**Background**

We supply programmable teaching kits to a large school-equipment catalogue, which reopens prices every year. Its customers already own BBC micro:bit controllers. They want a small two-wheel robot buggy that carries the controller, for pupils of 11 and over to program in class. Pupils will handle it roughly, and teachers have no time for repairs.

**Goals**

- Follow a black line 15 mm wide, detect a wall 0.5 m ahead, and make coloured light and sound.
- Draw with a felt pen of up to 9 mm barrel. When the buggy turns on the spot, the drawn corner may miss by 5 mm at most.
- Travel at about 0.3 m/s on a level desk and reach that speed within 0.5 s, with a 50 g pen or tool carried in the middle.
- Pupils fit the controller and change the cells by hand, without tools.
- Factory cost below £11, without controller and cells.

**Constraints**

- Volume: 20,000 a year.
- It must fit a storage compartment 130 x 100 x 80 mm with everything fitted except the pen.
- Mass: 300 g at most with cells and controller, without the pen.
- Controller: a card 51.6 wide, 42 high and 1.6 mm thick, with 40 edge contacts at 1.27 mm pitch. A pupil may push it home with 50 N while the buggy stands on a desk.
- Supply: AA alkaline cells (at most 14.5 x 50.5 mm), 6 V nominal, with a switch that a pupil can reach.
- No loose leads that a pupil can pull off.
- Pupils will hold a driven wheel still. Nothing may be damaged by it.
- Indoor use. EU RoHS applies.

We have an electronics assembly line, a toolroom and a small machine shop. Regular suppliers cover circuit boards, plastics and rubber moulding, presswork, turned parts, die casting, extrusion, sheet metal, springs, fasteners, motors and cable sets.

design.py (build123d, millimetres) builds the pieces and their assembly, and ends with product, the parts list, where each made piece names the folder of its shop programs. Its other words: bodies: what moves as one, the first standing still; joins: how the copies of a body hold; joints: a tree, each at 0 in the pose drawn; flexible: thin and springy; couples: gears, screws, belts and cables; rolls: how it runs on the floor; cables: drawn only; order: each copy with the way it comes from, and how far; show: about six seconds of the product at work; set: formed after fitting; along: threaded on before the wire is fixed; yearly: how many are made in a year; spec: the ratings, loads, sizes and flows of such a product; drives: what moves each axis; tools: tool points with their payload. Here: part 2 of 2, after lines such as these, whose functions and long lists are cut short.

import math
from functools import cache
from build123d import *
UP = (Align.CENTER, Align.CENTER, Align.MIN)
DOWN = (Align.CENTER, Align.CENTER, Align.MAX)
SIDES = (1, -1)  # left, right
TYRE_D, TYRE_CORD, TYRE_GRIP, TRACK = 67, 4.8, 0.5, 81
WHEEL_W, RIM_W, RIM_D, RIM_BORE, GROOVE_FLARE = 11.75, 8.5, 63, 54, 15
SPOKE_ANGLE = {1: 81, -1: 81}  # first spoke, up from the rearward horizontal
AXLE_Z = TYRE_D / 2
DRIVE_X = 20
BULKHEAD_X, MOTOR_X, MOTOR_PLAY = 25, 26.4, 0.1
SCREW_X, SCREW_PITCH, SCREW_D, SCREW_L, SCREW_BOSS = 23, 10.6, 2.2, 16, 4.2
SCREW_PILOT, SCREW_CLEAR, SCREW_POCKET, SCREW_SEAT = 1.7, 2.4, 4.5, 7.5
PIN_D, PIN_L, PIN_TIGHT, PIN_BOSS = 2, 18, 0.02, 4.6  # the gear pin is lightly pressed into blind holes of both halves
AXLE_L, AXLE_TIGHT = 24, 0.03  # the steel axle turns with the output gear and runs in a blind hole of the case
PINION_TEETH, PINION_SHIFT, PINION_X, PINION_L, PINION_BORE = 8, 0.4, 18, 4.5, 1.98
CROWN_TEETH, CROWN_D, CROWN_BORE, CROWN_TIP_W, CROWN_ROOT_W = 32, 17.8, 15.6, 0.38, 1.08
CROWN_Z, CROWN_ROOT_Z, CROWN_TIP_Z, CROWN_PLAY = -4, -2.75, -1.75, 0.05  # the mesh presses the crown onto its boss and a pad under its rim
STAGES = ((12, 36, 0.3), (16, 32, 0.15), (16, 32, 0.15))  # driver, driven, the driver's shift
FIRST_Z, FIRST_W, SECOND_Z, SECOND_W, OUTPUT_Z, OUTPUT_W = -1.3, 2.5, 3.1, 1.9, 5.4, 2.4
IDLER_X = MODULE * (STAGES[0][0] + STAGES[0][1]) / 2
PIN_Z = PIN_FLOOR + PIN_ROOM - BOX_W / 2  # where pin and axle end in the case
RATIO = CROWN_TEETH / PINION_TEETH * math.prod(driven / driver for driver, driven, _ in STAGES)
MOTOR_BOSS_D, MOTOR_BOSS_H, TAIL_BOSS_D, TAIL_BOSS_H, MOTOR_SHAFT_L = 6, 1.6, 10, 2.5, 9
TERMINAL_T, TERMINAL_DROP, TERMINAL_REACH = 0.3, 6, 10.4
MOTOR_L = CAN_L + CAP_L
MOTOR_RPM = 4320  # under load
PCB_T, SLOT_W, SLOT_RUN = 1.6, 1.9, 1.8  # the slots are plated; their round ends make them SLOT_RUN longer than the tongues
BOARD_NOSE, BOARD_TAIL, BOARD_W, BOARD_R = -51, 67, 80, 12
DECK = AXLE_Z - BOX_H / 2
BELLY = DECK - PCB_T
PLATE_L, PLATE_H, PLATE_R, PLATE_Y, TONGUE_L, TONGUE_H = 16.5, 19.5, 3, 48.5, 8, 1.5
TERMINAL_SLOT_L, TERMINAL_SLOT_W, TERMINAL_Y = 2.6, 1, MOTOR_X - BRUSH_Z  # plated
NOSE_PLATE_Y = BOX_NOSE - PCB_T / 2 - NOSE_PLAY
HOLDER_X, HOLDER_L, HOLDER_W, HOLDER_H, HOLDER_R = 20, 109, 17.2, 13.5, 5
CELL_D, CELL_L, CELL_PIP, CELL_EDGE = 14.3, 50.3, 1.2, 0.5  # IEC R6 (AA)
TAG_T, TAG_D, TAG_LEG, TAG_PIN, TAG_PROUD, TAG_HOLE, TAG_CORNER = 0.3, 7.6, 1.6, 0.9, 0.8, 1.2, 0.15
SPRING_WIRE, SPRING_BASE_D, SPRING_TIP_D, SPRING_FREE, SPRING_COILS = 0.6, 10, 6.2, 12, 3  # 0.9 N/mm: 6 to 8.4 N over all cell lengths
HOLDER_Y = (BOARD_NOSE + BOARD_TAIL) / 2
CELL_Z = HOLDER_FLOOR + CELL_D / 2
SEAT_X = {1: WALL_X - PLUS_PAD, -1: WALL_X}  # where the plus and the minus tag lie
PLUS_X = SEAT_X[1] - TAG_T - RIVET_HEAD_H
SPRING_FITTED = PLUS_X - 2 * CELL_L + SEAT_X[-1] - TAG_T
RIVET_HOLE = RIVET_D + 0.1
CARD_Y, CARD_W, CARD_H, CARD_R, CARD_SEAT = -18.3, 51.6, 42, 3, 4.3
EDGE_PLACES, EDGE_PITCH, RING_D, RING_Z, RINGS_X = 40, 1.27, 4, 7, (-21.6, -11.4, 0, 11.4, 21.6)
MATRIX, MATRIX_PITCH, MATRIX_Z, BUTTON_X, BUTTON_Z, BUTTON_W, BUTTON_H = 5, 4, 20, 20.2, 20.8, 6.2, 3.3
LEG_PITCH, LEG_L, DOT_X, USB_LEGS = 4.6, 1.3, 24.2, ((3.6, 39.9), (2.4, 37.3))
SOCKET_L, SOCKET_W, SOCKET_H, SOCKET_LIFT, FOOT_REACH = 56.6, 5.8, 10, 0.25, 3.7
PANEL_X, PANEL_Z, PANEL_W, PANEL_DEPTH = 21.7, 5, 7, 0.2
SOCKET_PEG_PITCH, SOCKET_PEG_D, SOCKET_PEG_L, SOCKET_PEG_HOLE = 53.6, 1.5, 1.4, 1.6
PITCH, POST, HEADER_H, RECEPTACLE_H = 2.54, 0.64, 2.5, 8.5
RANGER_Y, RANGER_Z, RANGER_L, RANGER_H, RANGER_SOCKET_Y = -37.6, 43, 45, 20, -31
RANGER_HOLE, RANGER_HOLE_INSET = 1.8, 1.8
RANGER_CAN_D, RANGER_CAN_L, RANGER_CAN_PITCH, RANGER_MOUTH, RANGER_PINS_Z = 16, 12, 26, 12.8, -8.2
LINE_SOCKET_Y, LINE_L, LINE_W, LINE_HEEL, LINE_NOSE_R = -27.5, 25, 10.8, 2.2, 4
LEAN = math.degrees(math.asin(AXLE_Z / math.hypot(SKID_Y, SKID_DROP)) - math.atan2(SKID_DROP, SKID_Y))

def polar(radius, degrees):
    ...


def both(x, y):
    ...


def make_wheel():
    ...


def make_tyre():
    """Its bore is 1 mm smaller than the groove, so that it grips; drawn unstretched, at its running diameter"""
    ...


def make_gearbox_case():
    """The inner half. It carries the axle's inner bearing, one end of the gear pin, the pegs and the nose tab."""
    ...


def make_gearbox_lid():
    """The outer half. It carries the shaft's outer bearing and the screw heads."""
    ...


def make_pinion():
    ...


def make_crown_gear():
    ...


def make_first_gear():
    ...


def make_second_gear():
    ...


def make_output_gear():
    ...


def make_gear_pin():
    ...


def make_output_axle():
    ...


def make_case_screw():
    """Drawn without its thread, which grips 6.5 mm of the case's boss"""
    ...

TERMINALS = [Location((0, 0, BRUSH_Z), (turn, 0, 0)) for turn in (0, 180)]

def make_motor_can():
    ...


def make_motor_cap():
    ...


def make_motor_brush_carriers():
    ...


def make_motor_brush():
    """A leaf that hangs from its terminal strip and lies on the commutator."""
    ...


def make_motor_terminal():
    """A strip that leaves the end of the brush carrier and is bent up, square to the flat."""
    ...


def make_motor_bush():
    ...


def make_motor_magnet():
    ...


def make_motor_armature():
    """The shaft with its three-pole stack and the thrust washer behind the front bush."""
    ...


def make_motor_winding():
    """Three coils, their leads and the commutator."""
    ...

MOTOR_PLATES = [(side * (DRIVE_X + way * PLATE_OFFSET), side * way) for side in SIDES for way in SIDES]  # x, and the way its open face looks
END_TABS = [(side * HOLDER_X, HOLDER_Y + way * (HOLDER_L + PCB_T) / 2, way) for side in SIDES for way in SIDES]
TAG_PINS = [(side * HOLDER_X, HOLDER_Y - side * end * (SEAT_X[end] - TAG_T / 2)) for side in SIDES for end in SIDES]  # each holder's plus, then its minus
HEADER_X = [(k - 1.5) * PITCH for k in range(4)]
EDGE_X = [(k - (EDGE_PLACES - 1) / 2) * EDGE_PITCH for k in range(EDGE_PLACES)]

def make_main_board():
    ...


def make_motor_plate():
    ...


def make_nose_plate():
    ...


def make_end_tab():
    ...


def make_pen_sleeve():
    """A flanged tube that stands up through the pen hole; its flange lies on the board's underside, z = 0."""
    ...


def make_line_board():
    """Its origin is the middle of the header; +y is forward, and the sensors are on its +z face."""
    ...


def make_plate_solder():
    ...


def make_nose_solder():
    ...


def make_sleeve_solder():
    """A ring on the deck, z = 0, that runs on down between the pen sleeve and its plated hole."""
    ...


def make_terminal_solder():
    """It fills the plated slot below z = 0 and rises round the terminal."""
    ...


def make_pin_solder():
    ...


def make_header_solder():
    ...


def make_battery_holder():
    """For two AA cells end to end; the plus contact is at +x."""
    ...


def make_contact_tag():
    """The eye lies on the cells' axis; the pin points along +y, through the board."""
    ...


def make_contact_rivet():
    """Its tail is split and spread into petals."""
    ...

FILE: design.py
def make_battery_spring():
    """A conical coil at its fitted length. The wire starts as an eye, which the rivet's head clinches onto the tag;
    the rivet and its anvil pass through the tip, which lies within the 7 mm minus contact of an IEC R6 cell."""
    eye, base, tip = (RIVET_HOLE + SPRING_WIRE) / 2, (SPRING_BASE_D - SPRING_WIRE) / 2, (SPRING_TIP_D - SPRING_WIRE) / 2
    low, high, step = SPRING_WIRE / 2, SPRING_FITTED - SPRING_WIRE / 2, 15
    rise, flat = 360 * SPRING_COILS, 180  # degrees of the coils that rise, and of the end that lies on the cell
    wire = [(eye, low)] * (270 // step)
    wire += [(eye + (base - eye) * (1 - math.cos(math.radians(a))) / 2, low) for a in range(0, 180, 10)]
    wire += [(base + (tip - base) * a / (rise + flat), low + (high - low) * min(a / rise, 1)) for a in range(0, rise + flat + 1, step)]
    with BuildPart() as spring:
        with BuildLine() as path:
            Spline(*[(*polar(r, k * step), z) for k, (r, z) in enumerate(wire)])
        with BuildSketch(Plane(origin=path.line @ 0, z_dir=path.line % 0)):
            Circle(SPRING_WIRE / 2)
        sweep(path=path.line)
    return spring.part


def make_cell():
    with BuildPart() as cell:
        Cylinder(CELL_D / 2, CELL_L - CELL_PIP, align=UP)
        fillet(cell.edges().filter_by(GeomType.CIRCLE), CELL_EDGE)
        Cylinder(2.55, CELL_L, align=UP)
    return cell.part


# ---------------------------------------------------------------- sockets and headers (bought)

def make_edge_socket():
    with BuildPart() as socket:
        with BuildSketch(Plane.XY.offset(SOCKET_LIFT)):
            RectangleRounded(SOCKET_L, SOCKET_W, 0.8)
        extrude(amount=SOCKET_H - SOCKET_LIFT)
        fillet(socket.edges().group_by(Axis.Z)[-1], 0.4)
        with GridLocations(SOCKET_PEG_PITCH, 0, 2, 1):
            Box(2, SOCKET_W - 2, SOCKET_LIFT, align=UP)
            Cylinder(SOCKET_PEG_D / 2, SOCKET_PEG_L, align=DOWN)
        chamfer(socket.edges().group_by(Axis.Z)[0], 0.3)
        with Locations((0, 0, PANEL_Z)), GridLocations(2 * PANEL_X, SOCKET_W, 2, 2):
            Box(PANEL_W, 2 * PANEL_DEPTH, PANEL_W, mode=Mode.SUBTRACT)
        with Locations((0, 0, CARD_SEAT)):
            Box(CARD_W + 0.6, PCB_T + 0.2, SOCKET_H, align=UP, mode=Mode.SUBTRACT)
        chamfer(socket.faces().sort_by(Axis.Z)[-1].inner_wires()[0].edges(), 0.5)
        with GridLocations(0, 2.5, 1, 2):  # channels for the contacts
            Box(EDGE_PLACES * EDGE_PITCH, 1, SOCKET_H - 1.5, align=UP, mode=Mode.SUBTRACT)
    return socket.part


def make_edge_contacts():
    """Two rows of leaves, drawn a little into the card that they pinch."""
    nib, back = PCB_T / 2 - 0.2, 1.75
    with BuildPart(mode=Mode.PRIVATE) as leaf:
        with BuildSketch(Plane.YZ):
            Polygon((FOOT_REACH, 0), (FOOT_REACH, SOCKET_LIFT), (back, SOCKET_LIFT), (back, 5), (nib + 0.25, 7), (back - 0.2, 8), (back - 0.5, 8), (nib, 7.3), (nib, 6.7), (back - 0.25, 4.9), (back - 0.25, 0), align=None)
        extrude(amount=0.25, both=True)
    with BuildPart() as contacts:
        with Locations(*[(x, 0) for x in EDGE_X]), PolarLocations(0, 2):
            add(leaf.part)
    return contacts.part


def make_four_way_socket():
    with BuildPart() as socket:
        Box(4 * PITCH, PITCH, RECEPTACLE_H, align=UP)
        for k, x in enumerate(HEADER_X):
            with Locations((x, 0, RECEPTACLE_H)):
                Box(POST - 0.04, POST - 0.04, RECEPTACLE_H - 1.5, align=DOWN, mode=Mode.SUBTRACT)
                Cone(POST / 2, 0.9, 0.6, align=DOWN, mode=Mode.SUBTRACT)
            with Locations((x, SIDES[k % 2] * 1.6, 0)):
                Box(POST, 1.8, 0.25, align=UP)
    return socket.part


def make_header_strip():
    with BuildPart() as strip:
        with BuildSketch() as cells:
            with Locations(*[(x, 0) for x in HEADER_X]):
                Rectangle(PITCH, PITCH)
            chamfer(cells.vertices(), 0.3)
            with Locations(*[(x, 0) for x in HEADER_X]):
                Rectangle(POST, POST, mode=Mode.SUBTRACT)
        extrude(amount=HEADER_H)
    return strip.part


def make_line_header_pins():
    with BuildPart() as pins:
        with Locations(*[(x, 0, -6) for x in HEADER_X]):
            Box(POST, POST, 6 + HEADER_H + PCB_T + 0.8, align=UP)
    return pins.part


# ---------------------------------------------------------------- ranger (bought); the back of its board is z = 0

def ranger_corners():
    return GridLocations(RANGER_L - 2 * RANGER_HOLE_INSET, RANGER_H - 2 * RANGER_HOLE_INSET, 2, 2)


def make_ranger_board():
    with BuildPart() as board:
        with BuildSketch():
            Rectangle(RANGER_L, RANGER_H)
            with ranger_corners():
                Circle(RANGER_HOLE / 2, mode=Mode.SUBTRACT)
            with Locations(*[(x, RANGER_PINS_Z) for x in HEADER_X]):
                Rectangle(POST, POST, mode=Mode.SUBTRACT)
        extrude(amount=PCB_T)
    return board.part


def make_ranger_tinning():
    """The rings of the corner holes and the joints of the four pins, on the board's front."""
    with BuildPart() as tinning:
        with BuildSketch():
            with ranger_corners():
                Circle(RANGER_HOLE / 2 + 0.35)
                Circle(RANGER_HOLE / 2, mode=Mode.SUBTRACT)
        extrude(amount=0.1)
        with Locations(*[(x, RANGER_PINS_Z) for x in HEADER_X]):
            Cone(0.95, 0.5, 0.8, align=UP)
            Box(POST, POST, 2, mode=Mode.SUBTRACT)
    return tinning.part


def make_ranger_can():
    with BuildPart() as can:
        Cylinder(RANGER_CAN_D / 2, RANGER_CAN_L, align=UP)
        fillet(can.edges().sort_by(Axis.Z)[-1], 0.5)
        with Locations((0, 0, 3)):
            Cylinder(RANGER_MOUTH / 2, RANGER_CAN_L, align=UP, mode=Mode.SUBTRACT)
            Cone(1, 3.5, 5, align=UP)
    return can.part


def make_ranger_mesh():
    with BuildPart() as mesh:
        with BuildSketch():
            Circle(RANGER_MOUTH / 2)
            with Locations(*[at for at in GridLocations(0.9, 0.9, 13, 13).local_locations if at.position.length < RANGER_MOUTH / 2 - 0.6]):
                Rectangle(0.5, 0.5, mode=Mode.SUBTRACT)
        extrude(amount=0.3)
    return mesh.part


def make_ranger_crystal():
    with BuildPart() as crystal:
        with BuildSketch():
            SlotOverall(10.2, 3.7)
        extrude(amount=3.5)
        fillet(crystal.edges().group_by(Axis.Z)[-1], 0.5)
        with BuildSketch():
            SlotOverall(11, 4.4)
        extrude(amount=0.6)
    return crystal.part


def make_ranger_chips():
    with BuildPart() as chips:
        with Locations((-15, 0), (15, 0)):
            Box(3.9, 8.7, 1.5, align=DOWN)
        with Locations((0, 2)):
            Box(8.7, 3.9, 1.5, align=DOWN)
    return chips.part


def make_ranger_pins():
    """Four right-angle pins, back from the board and down into the socket."""
    reach, tip = RANGER_SOCKET_Y - RANGER_Y, DECK + RECEPTACLE_H - 6 - RANGER_Z
    with BuildPart(mode=Mode.PRIVATE) as pin:
        with BuildSketch(Plane.YZ):
            with BuildLine():
                FilletPolyline((RANGER_PINS_Z, PCB_T + 1), (RANGER_PINS_Z, -reach), (tip, -reach), radius=0.8)
            trace(line_width=POST)
        extrude(amount=POST / 2, both=True)
    with BuildPart() as pins:
        with Locations(*[(x, 0) for x in HEADER_X]):
            add(pin.part)
    return pins.part


# ---------------------------------------------------------------- controller (bought); its back is z = 0, its contact edge y = 0

def make_controller_board():
    with BuildPart() as board:
        with BuildSketch():
            RectangleRounded(CARD_W, CARD_H, CARD_R, align=(Align.CENTER, Align.MIN))
            with Locations(*[(x, RING_Z) for x in RINGS_X]):
                Circle(RING_D / 2 + 0.1, mode=Mode.SUBTRACT)
            with Locations(*[(way * x, y) for x, y in USB_LEGS for way in SIDES]):
                Circle(0.3, mode=Mode.SUBTRACT)
        extrude(amount=PCB_T)
        for x, y, size in ((14, 26, 6), (-14, 26, 5), (20, 13, 2), (20, 17, 2)):  # processor, USB interface, motion sensors
            with Locations((x, y)):
                Box(size, size, 0.9, align=DOWN)
    return board.part


def make_controller_rings():
    with BuildPart() as rings:
        with Locations(*[(x, RING_Z, PCB_T / 2) for x in RINGS_X]):
            Cylinder(RING_D / 2 + 0.1, PCB_T)
            with Locations((0, 0, PCB_T / 2 + 0.03), (0, 0, -PCB_T / 2 - 0.03)):
                Cylinder(RING_D / 2 + 0.6, 0.06)
            Cylinder(RING_D / 2, 2 * PCB_T, mode=Mode.SUBTRACT)
        with BuildSketch(Plane.XY.offset(PCB_T)):  # round the USB socket's legs, and a dot beside each button
            with Locations(*[(way * x, y) for x, y in USB_LEGS for way in SIDES]):
                Circle(0.6)
                Circle(0.3, mode=Mode.SUBTRACT)
            with Locations(*[(way * DOT_X, BUTTON_Z) for way in SIDES]):
                Circle(0.5)
        extrude(amount=0.06)
    return rings.part


def make_controller_leds():
    with BuildPart() as leds:
        with GridLocations(MATRIX_PITCH, MATRIX_PITCH, MATRIX, MATRIX):
            Box(0.9, 1.8, 0.7, align=UP)
    return leds.part


def make_controller_button():
    with BuildPart() as button:
        Box(BUTTON_W, BUTTON_W, BUTTON_H, align=UP)
        Cylinder(1.7, BUTTON_H + 1.2, align=UP)
        fillet(button.edges().sort_by(Axis.Z)[-1], 0.3)
        with GridLocations(4.2, 4.2, 2, 2):
            Cylinder(0.55, BUTTON_H + 0.6, align=UP)
    return button.part


def make_controller_button_cover():
    with BuildPart() as cover:
        with BuildSketch(Plane.XY.offset(BUTTON_H)):
            RectangleRounded(BUTTON_W - 0.2, BUTTON_W - 0.2, 0.4)
            Circle(1.8, mode=Mode.SUBTRACT)
            with GridLocations(4.2, 4.2, 2, 2):
                Circle(0.55, mode=Mode.SUBTRACT)
        extrude(amount=0.25)
        with GridLocations(LEG_PITCH, BUTTON_W + LEG_L, 2, 2):  # the button's four soldered legs
            Box(0.9, LEG_L, 0.6, align=UP)
    return cover.part


def make_controller_usb():
    """Micro-B socket; the mouth is at y = 0."""
    with BuildPart() as usb:
        with BuildSketch(Plane.XZ) as shell:
            Rectangle(7.5, 2.6, align=(Align.CENTER, Align.MIN))
            chamfer(shell.vertices().group_by(Axis.Y)[0], 0.8)
            fillet(shell.vertices().group_by(Axis.Y)[-1], 0.5)
        extrude(amount=5.6)
        with BuildSketch(Plane.XZ):
            offset(shell.sketch_local, -0.3, kind=Kind.INTERSECTION)
            with Locations((0, 1.6)):
                Rectangle(5, 0.6, mode=Mode.SUBTRACT)
        extrude(amount=4, mode=Mode.SUBTRACT)
    return usb.part


def make_controller_jst():
    """JST PH battery socket; the mouth is at y = 0."""
    with BuildPart() as jst:
        Box(8, 6, 5, align=(Align.CENTER, Align.MAX, Align.MIN))
        with Locations((0, 0, 0.7)):
            Box(6, 5, 3.6, align=(Align.CENTER, Align.MAX, Align.MIN), mode=Mode.SUBTRACT)
            Box(3, 3, 5, align=(Align.CENTER, Align.MAX, Align.MIN), mode=Mode.SUBTRACT)
        with Locations((-1, -1, 2), (1, -1, 2)):
            Box(0.5, 4, 0.5, align=(Align.CENTER, Align.MAX, Align.MIN))
    return jst.part


# ---------------------------------------------------------------- places

CHASSIS = Pos(0, 0, AXLE_Z) * Rot(-LEAN, 0, 0) * Pos(0, 0, -AXLE_Z)


def frame(origin, x_dir=(1, 0, 0), z_dir=(0, 0, 1)):
    """A place on the leaning chassis, given as if it stood level."""
    return CHASSIS * Plane(origin=origin, x_dir=x_dir, z_dir=z_dir).location


def way_of(place, x, y, z):
    return list((place * Pos(x, y, z)).position - place.position)


def train_angles(side):
    """The angles at which output, second, first and crown gear and the rotor mesh, from the wheel's."""
    output = side * (SPOKE_ANGLE[side] + LEAN)
    second = 180 + (180 - STAGES[2][1] * output) / STAGES[2][0]
    first = (180 - STAGES[1][1] * (second - 180)) / STAGES[1][0]
    crown = 180 + (180 - STAGES[0][1] * first) / STAGES[0][0]
    rotor = -90 + (180 - CROWN_TEETH * crown) / PINION_TEETH
    return dict(output=output, second=second, first=first, crown=crown, rotor=rotor)


DRIVE = {s: frame((s * DRIVE_X, 0, AXLE_Z), (0, 1, 0), (s, 0, 0)) for s in SIDES}
MOTOR = {s: DRIVE[s] * Plane(origin=(MOTOR_X, 0, 0), x_dir=(0, -1, 0), z_dir=(-1, 0, 0)).location for s in SIDES}
STATOR = {s: MOTOR[s] * Rot(0, 0, 90 - 90 * s) for s in SIDES}  # each motor is laid in with its terminals low
ANGLE = {s: train_angles(s) for s in SIDES}
ROTOR = {s: MOTOR[s] * Rot(0, 0, ANGLE[s]["rotor"]) for s in SIDES}
WHEEL = {s: DRIVE[s] * Location((0, 0, TRACK / 2 - DRIVE_X), (0, 0, ANGLE[s]["output"])) for s in SIDES}
HOLDER = {s: frame((s * HOLDER_X, HOLDER_Y, BELLY), (0, -s, 0), (0, 0, -1)) for s in SIDES}
CONTACT = {(s, end): HOLDER[s] * Plane(origin=(end * SEAT_X[end], 0, CELL_Z), x_dir=(0, end, 0), z_dir=(-end, 0, 0)).location for s in SIDES for end in SIDES}
CARD = frame((0, CARD_Y + PCB_T / 2, DECK + CARD_SEAT), z_dir=(0, -1, 0))
CARD_BACK = CARD * Rot(0, 180, 0)
BUTTONS = [CARD * Pos(-BUTTON_X, BUTTON_Z, PCB_T), CARD * Pos(BUTTON_X, BUTTON_Z, PCB_T), CARD_BACK * Location((9, CARD_H - BUTTON_W / 2 - 0.2), (0, 0, 90))]
RANGER = frame((0, RANGER_Y, RANGER_Z), z_dir=(0, -1, 0))
LINE = frame((0, LINE_SOCKET_Y, BELLY), z_dir=(0, 0, -1))


def fillet_at(origin, toward, up):
    """A solder fillet's place: it runs out along "toward" on the board and along "up" on the plate."""
    return frame(origin, Vector(toward).cross(Vector(up)), up)


if __name__ == "__main__":
    wheel, tyre, case, lid = make_wheel(), make_tyre(), make_gearbox_case(), make_gearbox_lid()
    pinion, crown, first, second, output = make_pinion(), make_crown_gear(), make_first_gear(), make_second_gear(), make_output_gear()
    gear_pin, axle, screw = make_gear_pin(), make_output_axle(), make_case_screw()
    can, cap, carriers, brush, bush = make_motor_can(), make_motor_cap(), make_motor_brush_carriers(), make_motor_brush(), make_motor_bush()
    magnet, armature, winding, terminal = make_motor_magnet(), make_motor_armature(), make_motor_winding(), make_motor_terminal()
    motor_plate, nose_plate, end_tab = make_motor_plate(), make_nose_plate(), make_end_tab()
    plate_solder, nose_solder, terminal_solder, pin_solder = make_plate_solder(), make_nose_solder(), make_terminal_solder(), make_pin_solder()
    holder, tag, rivet, spring, cell = make_battery_holder(), make_contact_tag(), make_contact_rivet(), make_battery_spring(), make_cell()
    socket, strip, ranger_can, mesh = make_four_way_socket(), make_header_strip(), make_ranger_can(), make_ranger_mesh()
    button, cover, header_solder = make_controller_button(), make_controller_button_cover(), make_header_solder()
    plate_fillets = [fillet_at((x + way * PCB_T / 2, PLATE_Y, DECK), (way, 0, 0), (0, 0, 1)) for x, way in MOTOR_PLATES]
    nose_fillets = [fillet_at((s * DRIVE_X, NOSE_PLATE_Y + PCB_T / 2, DECK), (0, 1, 0), (0, 0, 1)) for s in SIDES]
    tab_fillets = [fillet_at((x, y + way * PCB_T / 2, z), (0, way, 0), (0, 0, up)) for z, up in ((DECK, 1), (BELLY, -1)) for x, y, way in END_TABS]
    terminal_joints = [frame((x + way * PCB_T / 2, TERMINAL_Y, AXLE_Z - TERMINAL_DROP), (0, 1, 0), (way, 0, 0)) for x, way in MOTOR_PLATES]
    assembly = Compound(children=[
        frame((0, 0, BELLY)) * make_main_board(),  # Main board-1
        frame((0, 0, BELLY)) * make_pen_sleeve(),  # Pen sleeve-1
        frame((0, 0, DECK)) * make_sleeve_solder(),  # Sleeve solder-1
        *[WHEEL[s] * wheel for s in SIDES],  # Wheel
        *[WHEEL[s] * tyre for s in SIDES],  # Tyre
        *[DRIVE[s] * Rot(180, 0, 0) * case for s in SIDES],  # Gearbox case
        *[DRIVE[s] * lid for s in SIDES],  # Gearbox lid
        *[DRIVE[s] * Pos(IDLER_X, 0, PIN_Z) * gear_pin for s in SIDES],  # Gear pin
        *[DRIVE[s] * Pos(0, 0, PIN_Z) * axle for s in SIDES],  # Output axle
        *[DRIVE[s] * Pos(*at, SCREW_SEAT) * screw for s in SIDES for at in both(SCREW_X, SCREW_PITCH / 2)],  # Case screw
        *[DRIVE[s] * Location((IDLER_X, 0, CROWN_Z), (0, 0, ANGLE[s]["crown"])) * crown for s in SIDES],  # Crown gear
        *[DRIVE[s] * Location((0, 0, FIRST_Z), (0, 0, ANGLE[s]["first"])) * first for s in SIDES],  # First gear
        *[DRIVE[s] * Location((IDLER_X, 0, SECOND_Z), (0, 0, ANGLE[s]["second"])) * second for s in SIDES],  # Second gear
        *[DRIVE[s] * Location((0, 0, OUTPUT_Z), (0, 0, ANGLE[s]["output"])) * output for s in SIDES],  # Output gear
        *[ROTOR[s] * Pos(0, 0, MOTOR_X - PINION_X - PINION_L) * pinion for s in SIDES],  # Pinion
        *[STATOR[s] * can for s in SIDES],  # Motor can
        *[STATOR[s] * cap for s in SIDES],  # Motor cap
        *[STATOR[s] * carriers for s in SIDES],  # Motor brush carriers
        *[STATOR[s] * Rot(0, 0, turn) * brush for s in SIDES for turn in (0, 180)],  # Motor brush
        *[STATOR[s] * at * terminal for s in SIDES for at in TERMINALS[::s]],  # Motor terminal
        *[STATOR[s] * Pos(0, 0, z) * bush for s in SIDES for z in (0, -MOTOR_L - TAIL_BOSS_H)],  # Motor bush
        *[STATOR[s] * Rot(0, 0, turn) * magnet for s in SIDES for turn in (-45, 135)],  # Motor magnet
        *[ROTOR[s] * armature for s in SIDES],  # Motor armature
        *[ROTOR[s] * winding for s in SIDES],  # Motor winding
        *[frame((x - PCB_T / 2, PLATE_Y, DECK), (0, 1, 0), (1, 0, 0)) * motor_plate for x, _ in MOTOR_PLATES],  # Motor plate
        *[frame((s * DRIVE_X, NOSE_PLATE_Y + s * PCB_T / 2, DECK), (s, 0, 0), (0, -s, 0)) * nose_plate for s in SIDES],  # Nose plate
        *[frame((x, y - way * PCB_T / 2, DECK), (-way, 0, 0), (0, way, 0)) * end_tab for x, y, way in END_TABS],  # End tab
        *[at * plate_solder for at in plate_fillets + tab_fillets],  # Plate solder
        *[at * nose_solder for at in nose_fillets],  # Nose solder
        *[at * terminal_solder for at in terminal_joints],  # Terminal solder
        *[frame((x, y, DECK)) * pin_solder for x, y in TAG_PINS],  # Pin solder
        *[HOLDER[s] * holder for s in SIDES],  # Battery holder
        *[at * tag for at in CONTACT.values()],  # Contact tag
        *[at * Pos(0, 0, TAG_T + (SPRING_WIRE if end < 0 else 0)) * rivet for (_, end), at in CONTACT.items()],  # Contact rivet
        *[CONTACT[s, -1] * Pos(0, 0, TAG_T) * spring for s in SIDES],  # Battery spring
        *[HOLDER[s] * Location((PLUS_X - k * CELL_L, 0, CELL_Z), (0, 90, 0)) * cell for s in SIDES for k in (1, 2)],  # Cell
        frame((0, CARD_Y, DECK)) * make_edge_socket(),  # Edge socket-1
        frame((0, CARD_Y, DECK)) * make_edge_contacts(),  # Edge contacts-1
        frame((0, RANGER_SOCKET_Y, DECK)) * socket,  # Ranger socket-1
        LINE * socket,  # Line socket-1
        LINE * Pos(0, 0, RECEPTACLE_H) * strip,  # Line header-1
        LINE * Pos(0, 0, RECEPTACLE_H) * make_line_header_pins(),  # Line header pins-1
        LINE * Pos(0, 0, RECEPTACLE_H + HEADER_H) * make_line_board(),  # Line board-1
        *[LINE * Pos(x, 0, RECEPTACLE_H + HEADER_H + PCB_T) * header_solder for x in HEADER_X],  # Header solder
        RANGER * make_ranger_board(),  # Ranger board-1
        *[RANGER * Pos(s * RANGER_CAN_PITCH / 2, 0, PCB_T) * ranger_can for s in SIDES],  # Ranger can
        *[RANGER * Location((s * RANGER_CAN_PITCH / 2, 0, PCB_T + RANGER_CAN_L - 0.7), (0, 0, 45)) * mesh for s in SIDES],  # Ranger mesh
        RANGER * Pos(0, RANGER_H / 2 - 2.7, PCB_T) * make_ranger_crystal(),  # Ranger crystal-1
        RANGER * Pos(0, 0, PCB_T) * make_ranger_tinning(),  # Ranger tinning-1
        RANGER * make_ranger_chips(),  # Ranger chips-1
        RANGER * Pos(0, RANGER_PINS_Z, -HEADER_H) * strip,  # Ranger header-1
        RANGER * make_ranger_pins(),  # Ranger pins-1
        CARD * make_controller_board(),  # Controller board-1
        CARD * make_controller_rings(),  # Controller rings-1
        CARD * Pos(0, MATRIX_Z, PCB_T) * make_controller_leds(),  # Controller LEDs-1
        *[at * button for at in BUTTONS],  # Controller button
        *[at * cover for at in BUTTONS],  # Controller button cover
        CARD_BACK * Pos(0, CARD_H + 0.8) * make_controller_usb(),  # Controller USB-1
        CARD_BACK * Pos(18.6, CARD_H) * make_controller_jst(),  # Controller JST-1
    ])


# ---------------------------------------------------------------- product

NAME = {1: "left", -1: "right"}
NUMBER = {1: 1, -1: 2}
HOOK_ANGLE = 2
MOTOR_UNIT = "size 130 brushed DC motor 3 to 6 V, 0.8 A stalled, knurled shaft, raised brush carriers"
RANGER_UNIT = "HC-SR04 ultrasonic ranger 5 V 15 mA"
CONTROLLER_UNIT = "BBC micro:bit V1 controller 3.3 V 30 mA"
SOCKET_UNIT = "card edge socket 2 x 40, 1.27 mm, upright SMD"
HEADER_UNIT = "pin header 1 x 4, 2.54 mm"
MOTOR_PIECES = {"Motor can": 1, "Motor cap": 1, "Motor brush carriers": 1, "Motor brush": 2, "Motor terminal": 2, "Motor bush": 2, "Motor magnet": 2, "Motor armature": 1, "Motor winding": 1}
RANGER_COPIES = ["Ranger board-1", "Ranger can-1", "Ranger can-2", "Ranger mesh-1", "Ranger mesh-2", "Ranger crystal-1", "Ranger tinning-1", "Ranger chips-1", "Ranger header-1", "Ranger pins-1"]

CONTROLLER_COPIES = ["Controller board-1", "Controller rings-1", "Controller LEDs-1", "Controller USB-1", "Controller JST-1", *[f"Controller button{part}-{k}" for part in ("", " cover") for k in (1, 2, 3)]]
ACROSS, AFT, UPWARD = [1, 0, 0], way_of(CHASSIS, 0, 1, 0), way_of(CHASSIS, 0, 0, 1)
DOWNWARD, FORWARD = [-v for v in UPWARD], [-v for v in AFT]
YELLOW, BLACK, WHITE = "#f7e61c plastic", "#17171a plastic", "#f4f2ea plastic"


def one(piece, side):
    return f"{piece}-{NUMBER[side]}"


def two(piece, side):
    return [f"{piece}-{2 * NUMBER[side] - k}" for k in (1, 0)]


def part_of_unit(unit, finish, material, grams):
    return {"bought": unit, "finish": finish, "material": material, "grams": grams}


def drive_joints(s):
    n, on_axle, on_idler = NAME[s], list(DRIVE[s].position), list((DRIVE[s] * Pos(IDLER_X, 0)).position)
    hinges = [("wheel", on_axle, ACROSS), ("second gear", on_idler, ACROSS), ("first gear", on_axle, ACROSS), ("crown gear", on_idler, ACROSS), ("rotor", list(MOTOR[s].position), AFT)]
    return [{"name": f"{n} {name}", "type": "hinge", "on": "chassis", "moves": f"{n} {name}", "at": at, "axis": axis} for name, at, axis in hinges]


def drive_couples(s):
    n = NAME[s]
    meshes = [("second gear", "wheel", -STAGES[2][1] / STAGES[2][0], "Second gear", "Output gear"),
              ("first gear", "second gear", -STAGES[1][1] / STAGES[1][0], "First gear", "Second gear"),
              ("crown gear", "first gear", -STAGES[0][1] / STAGES[0][0], "Crown gear", "First gear"),
              ("rotor", "crown gear", s * CROWN_TEETH / PINION_TEETH, "Pinion", "Crown gear")]
    return [{"follows": f"{n} {a}", "drive": f"{n} {b}", "ratio": ratio, "between": [one(p, s), one(q, s)]} for a, b, ratio, p, q in meshes]


def drive_joins(s):
    """The gearbox hangs by its nose tab in the nose plate, and by the motor's brush carriers in the motor plates' windows. The terminals only carry current."""
    joins = [[one("Wheel", s), one("Output gear", s), "press"], [one("Output axle", s), one("Output gear", s), "press"],
             [one("Pinion", s), one("Motor armature", s), "press"], *[[one("Gear pin", s), one(half, s), "press"] for half in ("Gearbox case", "Gearbox lid")],
             [one("Tyre", s), one("Wheel", s), "press"],  # stretched over the flange into its groove
             [two("Contact rivet", s)[1], one("Battery spring", s), "stake"],
             [one("Nose plate", s), "Main board-1", "solder"]]
    for k in (0, 1):
        joins += [[two("Motor plate", s)[k], "Main board-1", "solder"], [two("End tab", s)[k], "Main board-1", "solder"],
                  [two("Terminal solder", s)[k], two("Motor terminal", s)[k], "solder"], [two("Terminal solder", s)[k], two("Motor plate", s)[k], "solder"],
                  [two("Contact rivet", s)[k], one("Battery holder", s), "stake"], [two("Contact tag", s)[k], "Main board-1", "solder"],
                  [two("Pin solder", s)[k], two("Contact tag", s)[k], "solder"], [two("Cell", s)[k], one("Battery holder", s), "snap"]]
    return joins


def drive_group(s):
    """A gearmotor is built up in its lid, on the standing pin and axle, and the case is pressed on.
    The motor plates then slip over the brush carriers, which locate them. The gears are greased as they go in"""
    out, inward = [s, 0, 0], [-s, 0, 0]
    motor = [copy for piece, count in MOTOR_PIECES.items() for copy in (two(piece, s) if count == 2 else [one(piece, s)])]
    return [{"group": f"{NAME[s]} motor", "steps": [{"put": motor}, {"put": [one("Pinion", s)], "from": FORWARD, "travel": 8}]},
            {"group": f"{NAME[s]} shaft", "steps": [{"put": [one("Output gear", s)]}, {"put": [one("Output axle", s)], "from": inward, "travel": 14}]},
            {"group": f"{NAME[s]} drive", "steps": [
                {"put": [one("Gearbox lid", s)]},
                *[{"put": [part], "from": inward, "travel": 30} for part in (
                    one("Gear pin", s), f"@{NAME[s]} shaft", one("Second gear", s), one("First gear", s), f"@{NAME[s]} motor", one("Crown gear", s), one("Gearbox case", s))],
                {"put": two("Case screw", s), "from": out, "travel": 18},
                {"put": [two("Motor plate", s)[0]], "from": out, "travel": 8},
                {"put": [two("Motor plate", s)[1]], "from": inward, "travel": 8}]}]


def hook_in(s):
    """With its tail raised, the drive slides its tab into the nose plate; the tail then comes down, and the tongues enter their slots."""
    tab = frame((s * DRIVE_X, NOSE_PLATE_Y, AXLE_Z))
    raised = tab * Rot(HOOK_ANGLE, 0, 0)
    return {"put": [f"@{NAME[s]} drive"], "turn": {"at": list(tab.position), "axis": ACROSS, "angle": HOOK_ANGLE}, "path": [way_of(raised, 0, 5, 0), way_of(raised, 0, 0, 30)]}


def holder_group(s):
    """The spring goes in before its rivet, whose head then holds it by its eye."""
    way_in = {end: [way_of(CONTACT[s, end], 0, 0, 6), [15 * v for v in DOWNWARD]] for end in SIDES}
    return {"group": f"{NAME[s]} holder", "steps": [
        {"put": [one("Battery holder", s)]},
        {"put": two("Contact tag", s), "from": DOWNWARD, "travel": 20},
        {"put": [one("Battery spring", s)], "from": DOWNWARD, "travel": 20},
        *[{"put": [copy], "path": way_in[end]} for copy, end in zip(two("Contact rivet", s), SIDES)]]}


def cell_steps(s):
    """The first cell is clipped in clear of the free spring and slides back onto it; the second then goes in at the plus end."""
    plus, minus = two("Cell", s)
    return [{"put": [minus], "path": [way_of(HOLDER[s], SPRING_FREE, 0, 0), [20 * v for v in DOWNWARD]]}, {"put": [plus], "from": DOWNWARD, "travel": 20}]


def numbered(piece, first, last):
    return [f"{piece}-{k}" for k in range(first, last + 1)]


product = {
    "name": "Two-wheel micro:bit buggy",
    "yearly": 20000,
    "pieces": {
        "Main board": {"folder": "main_board", "material": "FR4", "finish": BLACK},
        "Line board": {"folder": "line_board", "material": "FR4", "finish": BLACK},
        "Motor plate": {"folder": "motor_plate", "material": "FR4", "finish": BLACK},
        "Nose plate": {"folder": "nose_plate", "material": "FR4", "finish": BLACK},
        "End tab": {"folder": "end_tab", "material": "FR4", "finish": BLACK},
        "Pen sleeve": {"folder": "pen_sleeve", "material": "brass C260", "finish": "tin"},
        "Wheel": {"folder": "wheel", "material": "ABS", "finish": YELLOW},
        "Tyre": {"folder": "tyre", "material": "rubber NR", "finish": "black rubber"},
        "Gearbox case": {"folder": "gearbox_case", "material": "ABS", "finish": "#f9ec4a plastic"},
        "Gearbox lid": {"folder": "gearbox_lid", "material": "ABS", "finish": "#f9ec4a plastic"},
        "Pinion": {"folder": "pinion", "material": "acetal (POM)", "finish": WHITE},
        "Crown gear": {"folder": "crown_gear", "material": "PA6", "finish": WHITE},
        "First gear": {"folder": "first_gear", "material": "acetal (POM)", "finish": WHITE},
        "Second gear": {"folder": "second_gear", "material": "PA6", "finish": WHITE},
        "Output gear": {"folder": "output_gear", "material": "acetal (POM)", "finish": WHITE},
        "Battery holder": {"folder": "battery_holder", "material": "PP", "finish": BLACK},
        "Contact tag": {"folder": "contact_tag", "material": "brass C260", "finish": "tin"},
        "Contact rivet": {"folder": "contact_rivet", "material": "brass C260", "finish": "nickel", "set": True},
        "Battery spring": {"bought": f"conical AA battery spring with rivet eye, wire {SPRING_WIRE}, base {SPRING_BASE_D}, free length {SPRING_FREE}, 0.9 N/mm", "finish": "nickel", "material": "spring steel", "grams": 0.23},
        "Gear pin": {"bought": f"hardened and ground dowel pin ISO 8734 {PIN_D} x {PIN_L}", "finish": "steel", "material": "bearing steel 100Cr6", "grams": 0.44},
        "Output axle": {"bought": f"hardened and ground dowel pin DIN 6325 {PIN_D} x {AXLE_L}", "finish": "steel", "material": "bearing steel 100Cr6", "grams": 0.59},
        "Case screw": {"bought": f"TAPPING {SCREW_D}x{SCREW_L}"},
        "Cell": {"bought": "CELL AA", "finish": "#26307a paint", "grams": 23},
        "Motor can": part_of_unit(MOTOR_UNIT, "zinc steel", "steel DC01", 5.8),
        "Motor cap": part_of_unit(MOTOR_UNIT, BLACK, "PA6", 0.8),
        "Motor brush carriers": part_of_unit(MOTOR_UNIT, "#8f8d82 plastic", "PA6", 0.25),
        "Motor brush": part_of_unit(MOTOR_UNIT, "brass", "phosphor bronze", 0.03),
        "Motor terminal": part_of_unit(MOTOR_UNIT, "brass", "brass C260", 0.06),
        "Motor bush": part_of_unit(MOTOR_UNIT, "bronze", "sintered bronze", 0.15),
        "Motor magnet": part_of_unit(MOTOR_UNIT, "#3c3c40 paint", "ferrite", 2),
        "Motor armature": part_of_unit(MOTOR_UNIT, "steel", "electrical steel M400-50A", 5),
        "Motor winding": part_of_unit(MOTOR_UNIT, "copper", "copper", 1.9),
        "Plate solder": part_of_unit("solder SAC305, fillet", "tin", "tin", 0.1),
        "Nose solder": part_of_unit("solder SAC305, long fillet", "tin", "tin", 0.15),
        "Sleeve solder": part_of_unit("solder SAC305, ring", "tin", "tin", 0.19),
        "Terminal solder": part_of_unit("solder SAC305, bead", "tin", "tin", 0.03),
        "Pin solder": part_of_unit("solder SAC305, cone", "tin", "tin", 0.02),
        "Header solder": part_of_unit("solder SAC305, small cone", "tin", "tin", 0.006),
        "Edge socket": part_of_unit(SOCKET_UNIT, "#2a2a2e plastic", "PA6-GF30", 2.8),
        "Edge contacts": {**part_of_unit(SOCKET_UNIT, "tin", "phosphor bronze", 1), "flexible": True},
        "Ranger socket": part_of_unit("pin socket 1 x 4, 2.54 mm, upright SMD, top side", BLACK, "PA6-GF30", 0.4),
        "Line socket": part_of_unit("pin socket 1 x 4, 2.54 mm, upright SMD, underside", BLACK, "PA6-GF30", 0.4),
        "Line header": part_of_unit(HEADER_UNIT, BLACK, "PBT-GF30", 0.1),
        "Line header pins": part_of_unit(HEADER_UNIT, "tin", "brass C260", 0.15),
        "Ranger board": part_of_unit(RANGER_UNIT, "#1d4a80 plastic", "FR4", 2.7),
        "Ranger can": part_of_unit(RANGER_UNIT, "aluminium", "aluminium 1050-H14", 2.1),
        "Ranger mesh": part_of_unit(RANGER_UNIT, "#2b2b2d paint", "steel DC01", 0.1),
        "Ranger crystal": part_of_unit(RANGER_UNIT, "nickel", "steel DC01", 0.5),
        "Ranger tinning": part_of_unit(RANGER_UNIT, "tin", "tin", 0.03),
        "Ranger chips": part_of_unit(RANGER_UNIT, BLACK, "bakelite", 0.4),
        "Ranger header": part_of_unit(RANGER_UNIT, BLACK, "PBT-GF30", 0.1),
        "Ranger pins": part_of_unit(RANGER_UNIT, "tin", "brass C260", 0.3),
        "Controller board": part_of_unit(CONTROLLER_UNIT, BLACK, "FR4", 7.3),
        "Controller rings": part_of_unit(CONTROLLER_UNIT, "gold", "copper", 0.1),
        "Controller LEDs": part_of_unit(CONTROLLER_UNIT, "#efe6da plastic", "PC", 0.1),
        "Controller button": part_of_unit(CONTROLLER_UNIT, "#232326 plastic", "PA6", 0.25),
        "Controller button cover": part_of_unit(CONTROLLER_UNIT, "stainless steel", "stainless steel 304", 0.05),
        "Controller USB": part_of_unit(CONTROLLER_UNIT, "nickel", "stainless steel 304", 0.3),
        "Controller JST": part_of_unit(CONTROLLER_UNIT, "#f1e9d2 plastic", "PA6", 0.3),
    },
    "bodies": {
        "chassis": ["Main board-1"],
        **{f"{NAME[s]} wheel": [one(piece, s) for piece in ("Wheel", "Tyre", "Output gear", "Output axle")] for s in SIDES},
        **{f"{NAME[s]} {gear.lower()}": [one(gear, s)] for s in SIDES for gear in ("Second gear", "First gear", "Crown gear")},
        **{f"{NAME[s]} rotor": [one(piece, s) for piece in ("Motor armature", "Motor winding", "Pinion")] for s in SIDES},
    },
    "joins": [
        *[join for s in SIDES for join in drive_joins(s)],
        *[[copy, "Main board-1", "solder"] for copy in (*numbered("Plate solder", 1, 12), *numbered("Nose solder", 1, 2), "Edge contacts-1", "Ranger socket-1", "Line socket-1", "Pen sleeve-1", "Sleeve solder-1")],
        *[[copy, "Line board-1", "solder"] for copy in ("Line header pins-1", *numbered("Header solder", 1, 4))],
        ["Line header pins-1", "Line socket-1", "press"],  # plugged into spring contacts, and pulls out by hand
        ["Ranger pins-1", "Ranger socket-1", "press"],  # plugged into spring contacts, and pulls out by hand
        ["Controller board-1", "Edge contacts-1", "clamp"],  # pinched by the socket's leaves, and pulls out by hand
    ],
    "joints": [joint for s in SIDES for joint in drive_joints(s)],
    "couples": [couple for s in SIDES for couple in drive_couples(s)],
    # 90 rpm at the wheel; the motor gives 1 mN m running and 2.5 mN m stalled, the four meshes pass two thirds of it
    "drives": [{"joint": f"{NAME[s]} wheel", "by": [one("Motor can", s), one("Motor armature", s)], "rated": 0.03, "peak": 0.08, "speed": round(6 * MOTOR_RPM / RATIO), "brake": False} for s in SIDES],
    # The wheels are driven apart, and it steers by their difference; behind, it slides on the rear runners of both holders alike
    "rolls": {"along": [0, -1, 0], "wheels": [[f"{NAME[s]} wheel", one("Tyre", s)] for s in SIDES]},
    "tools": [{"on": "Main board-1", "at": list(frame((0, 0, DECK)).position), "payload_kg": 0.05}],  # a felt pen in the pen hole, or a clip-on tool; an estimate
    # Rails, all copper of the boards; there is no loose cable:
    #   VBAT 4.8 to 6 V, 2 A with both motors stalled: four cells in series, contact tags, resettable fuse F1, reverse guard Q5, and Q1, which switch SW1 (the stop) turns off
    #   VLED 5 V, 0.26 A: low-dropout regulator U4, for the four LEDs, the sounder and the ranger; with the cells at 4.8 V it is 4.7 V, or 4.5 V with all LEDs white
    #   3V3 3.3 V, 0.1 A: regulator U1, for U2 and the line board
    #   VCARD 3.1 V, 0.03 A: 3V3 through Schottky diode D5, for the controller, which so can't feed the buggy from its USB lead
    # Motors, 0.8 A stalled each: controller pins 19 and 20 (I2C), PWM chip U2, dual bridge U3 (1 A a channel), tracks, solder fillets, motor plates, terminals.
    #   Resettable fuses F2 and F3 (hold 0.35 A, trip 0.7 A) may not cut a motor whose wheel is held; fuses that trip sooner must replace them before release
    # Ranger: socket J2, pins 13 and 14. Line sensors: socket J3, pins 1 and 2. LEDs D1 to D4: pin 8 through Q2. Sounder: pin 0 through Q3. Servos: J4 and J5, pins 15 and 16
    "cables": [],
    "order": [
        {"put": ["Main board-1"]},
        # The three sockets are reflowed on pasted lands with the board's other parts; two pegs locate the edge socket
        {"put": ["Edge socket-1", "Edge contacts-1"], "from": UPWARD, "travel": 15},
        {"put": ["Ranger socket-1"], "from": UPWARD, "travel": 15},
        {"put": ["Line socket-1"], "from": DOWNWARD, "travel": 15},
        # The pen sleeve goes up through its hole until its flange lies on the board, and is soldered round on the deck
        {"put": ["Pen sleeve-1"], "from": DOWNWARD, "travel": 45},
        {"put": ["Sleeve solder-1"], "from": UPWARD, "travel": 45},
        # The nose plates are soldered first, from behind, where the deck is still bare; the terminals last, when the drives have found their seats
        {"put": numbered("Nose plate", 1, 2), "from": UPWARD, "travel": 25},
        {"put": numbered("Nose solder", 1, 2), "path": [way_of(CHASSIS, 0, 0, 2), way_of(CHASSIS, 0, 20, 20)]},
        *[step for s in SIDES for step in (*drive_group(s), hook_in(s))],
        *[{"put": [f"Plate solder-{k}"], "path": [UPWARD, [4 * way, 0, 0], [25 * v for v in UPWARD]]} for k, (_, way) in enumerate(MOTOR_PLATES, 1)],
        *[{"put": [f"Terminal solder-{k}"], "path": [[4 * way, 0, 0], [25 * v for v in UPWARD]]} for k, (_, way) in enumerate(MOTOR_PLATES, 1)],
        *[step for s in SIDES for step in (holder_group(s), {"put": [f"@{NAME[s]} holder"], "from": DOWNWARD, "travel": 20})],
        {"put": numbered("Pin solder", 1, 4), "from": UPWARD, "travel": 8},
        {"put": numbered("End tab", 1, 4), "from": UPWARD, "travel": 25},
        {"put": numbered("Plate solder", 5, 8), "from": UPWARD, "travel": 8},
        {"put": numbered("Plate solder", 9, 12), "from": DOWNWARD, "travel": 15},
        {"group": "line follower", "steps": [{"put": ["Line board-1"]}, {"put": ["Line header-1", "Line header pins-1"], "from": UPWARD, "travel": 8},
                                             {"put": numbered("Header solder", 1, 4), "from": DOWNWARD, "travel": 8}]},
        {"put": ["@line follower"], "from": DOWNWARD, "travel": 20},
        {"put": RANGER_COPIES, "from": UPWARD, "travel": 25},
        *[step for s in SIDES for step in (
            {"group": f"{NAME[s]} tyred wheel", "steps": [{"put": [one("Wheel", s)]}, {"put": [one("Tyre", s)], "from": [s, 0, 0], "travel": 10}]},
            {"put": [f"@{NAME[s]} tyred wheel"], "from": [s, 0, 0], "travel": 15})],
        *[step for s in SIDES for step in cell_steps(s)],
        {"put": CONTROLLER_COPIES, "from": UPWARD, "travel": 25},
    ],
    "show": [
        {"light": True, "seconds": 1},
        {"move": {"roll": 300}, "seconds": 2.5},
        {"move": {"roll": 0}, "seconds": 2.5},
    ],
    "spec": {
        "grams": 255,
        "size": [2 * (TRACK / 2 + RIM_W / 2), BOARD_TAIL - BOARD_NOSE, None],
        "volts": 6,
        "loads": [{"on": "Edge socket-1", "newtons": 50, "way": [0, 0, -1]}],  # a hand that pushes the controller home
    },
}
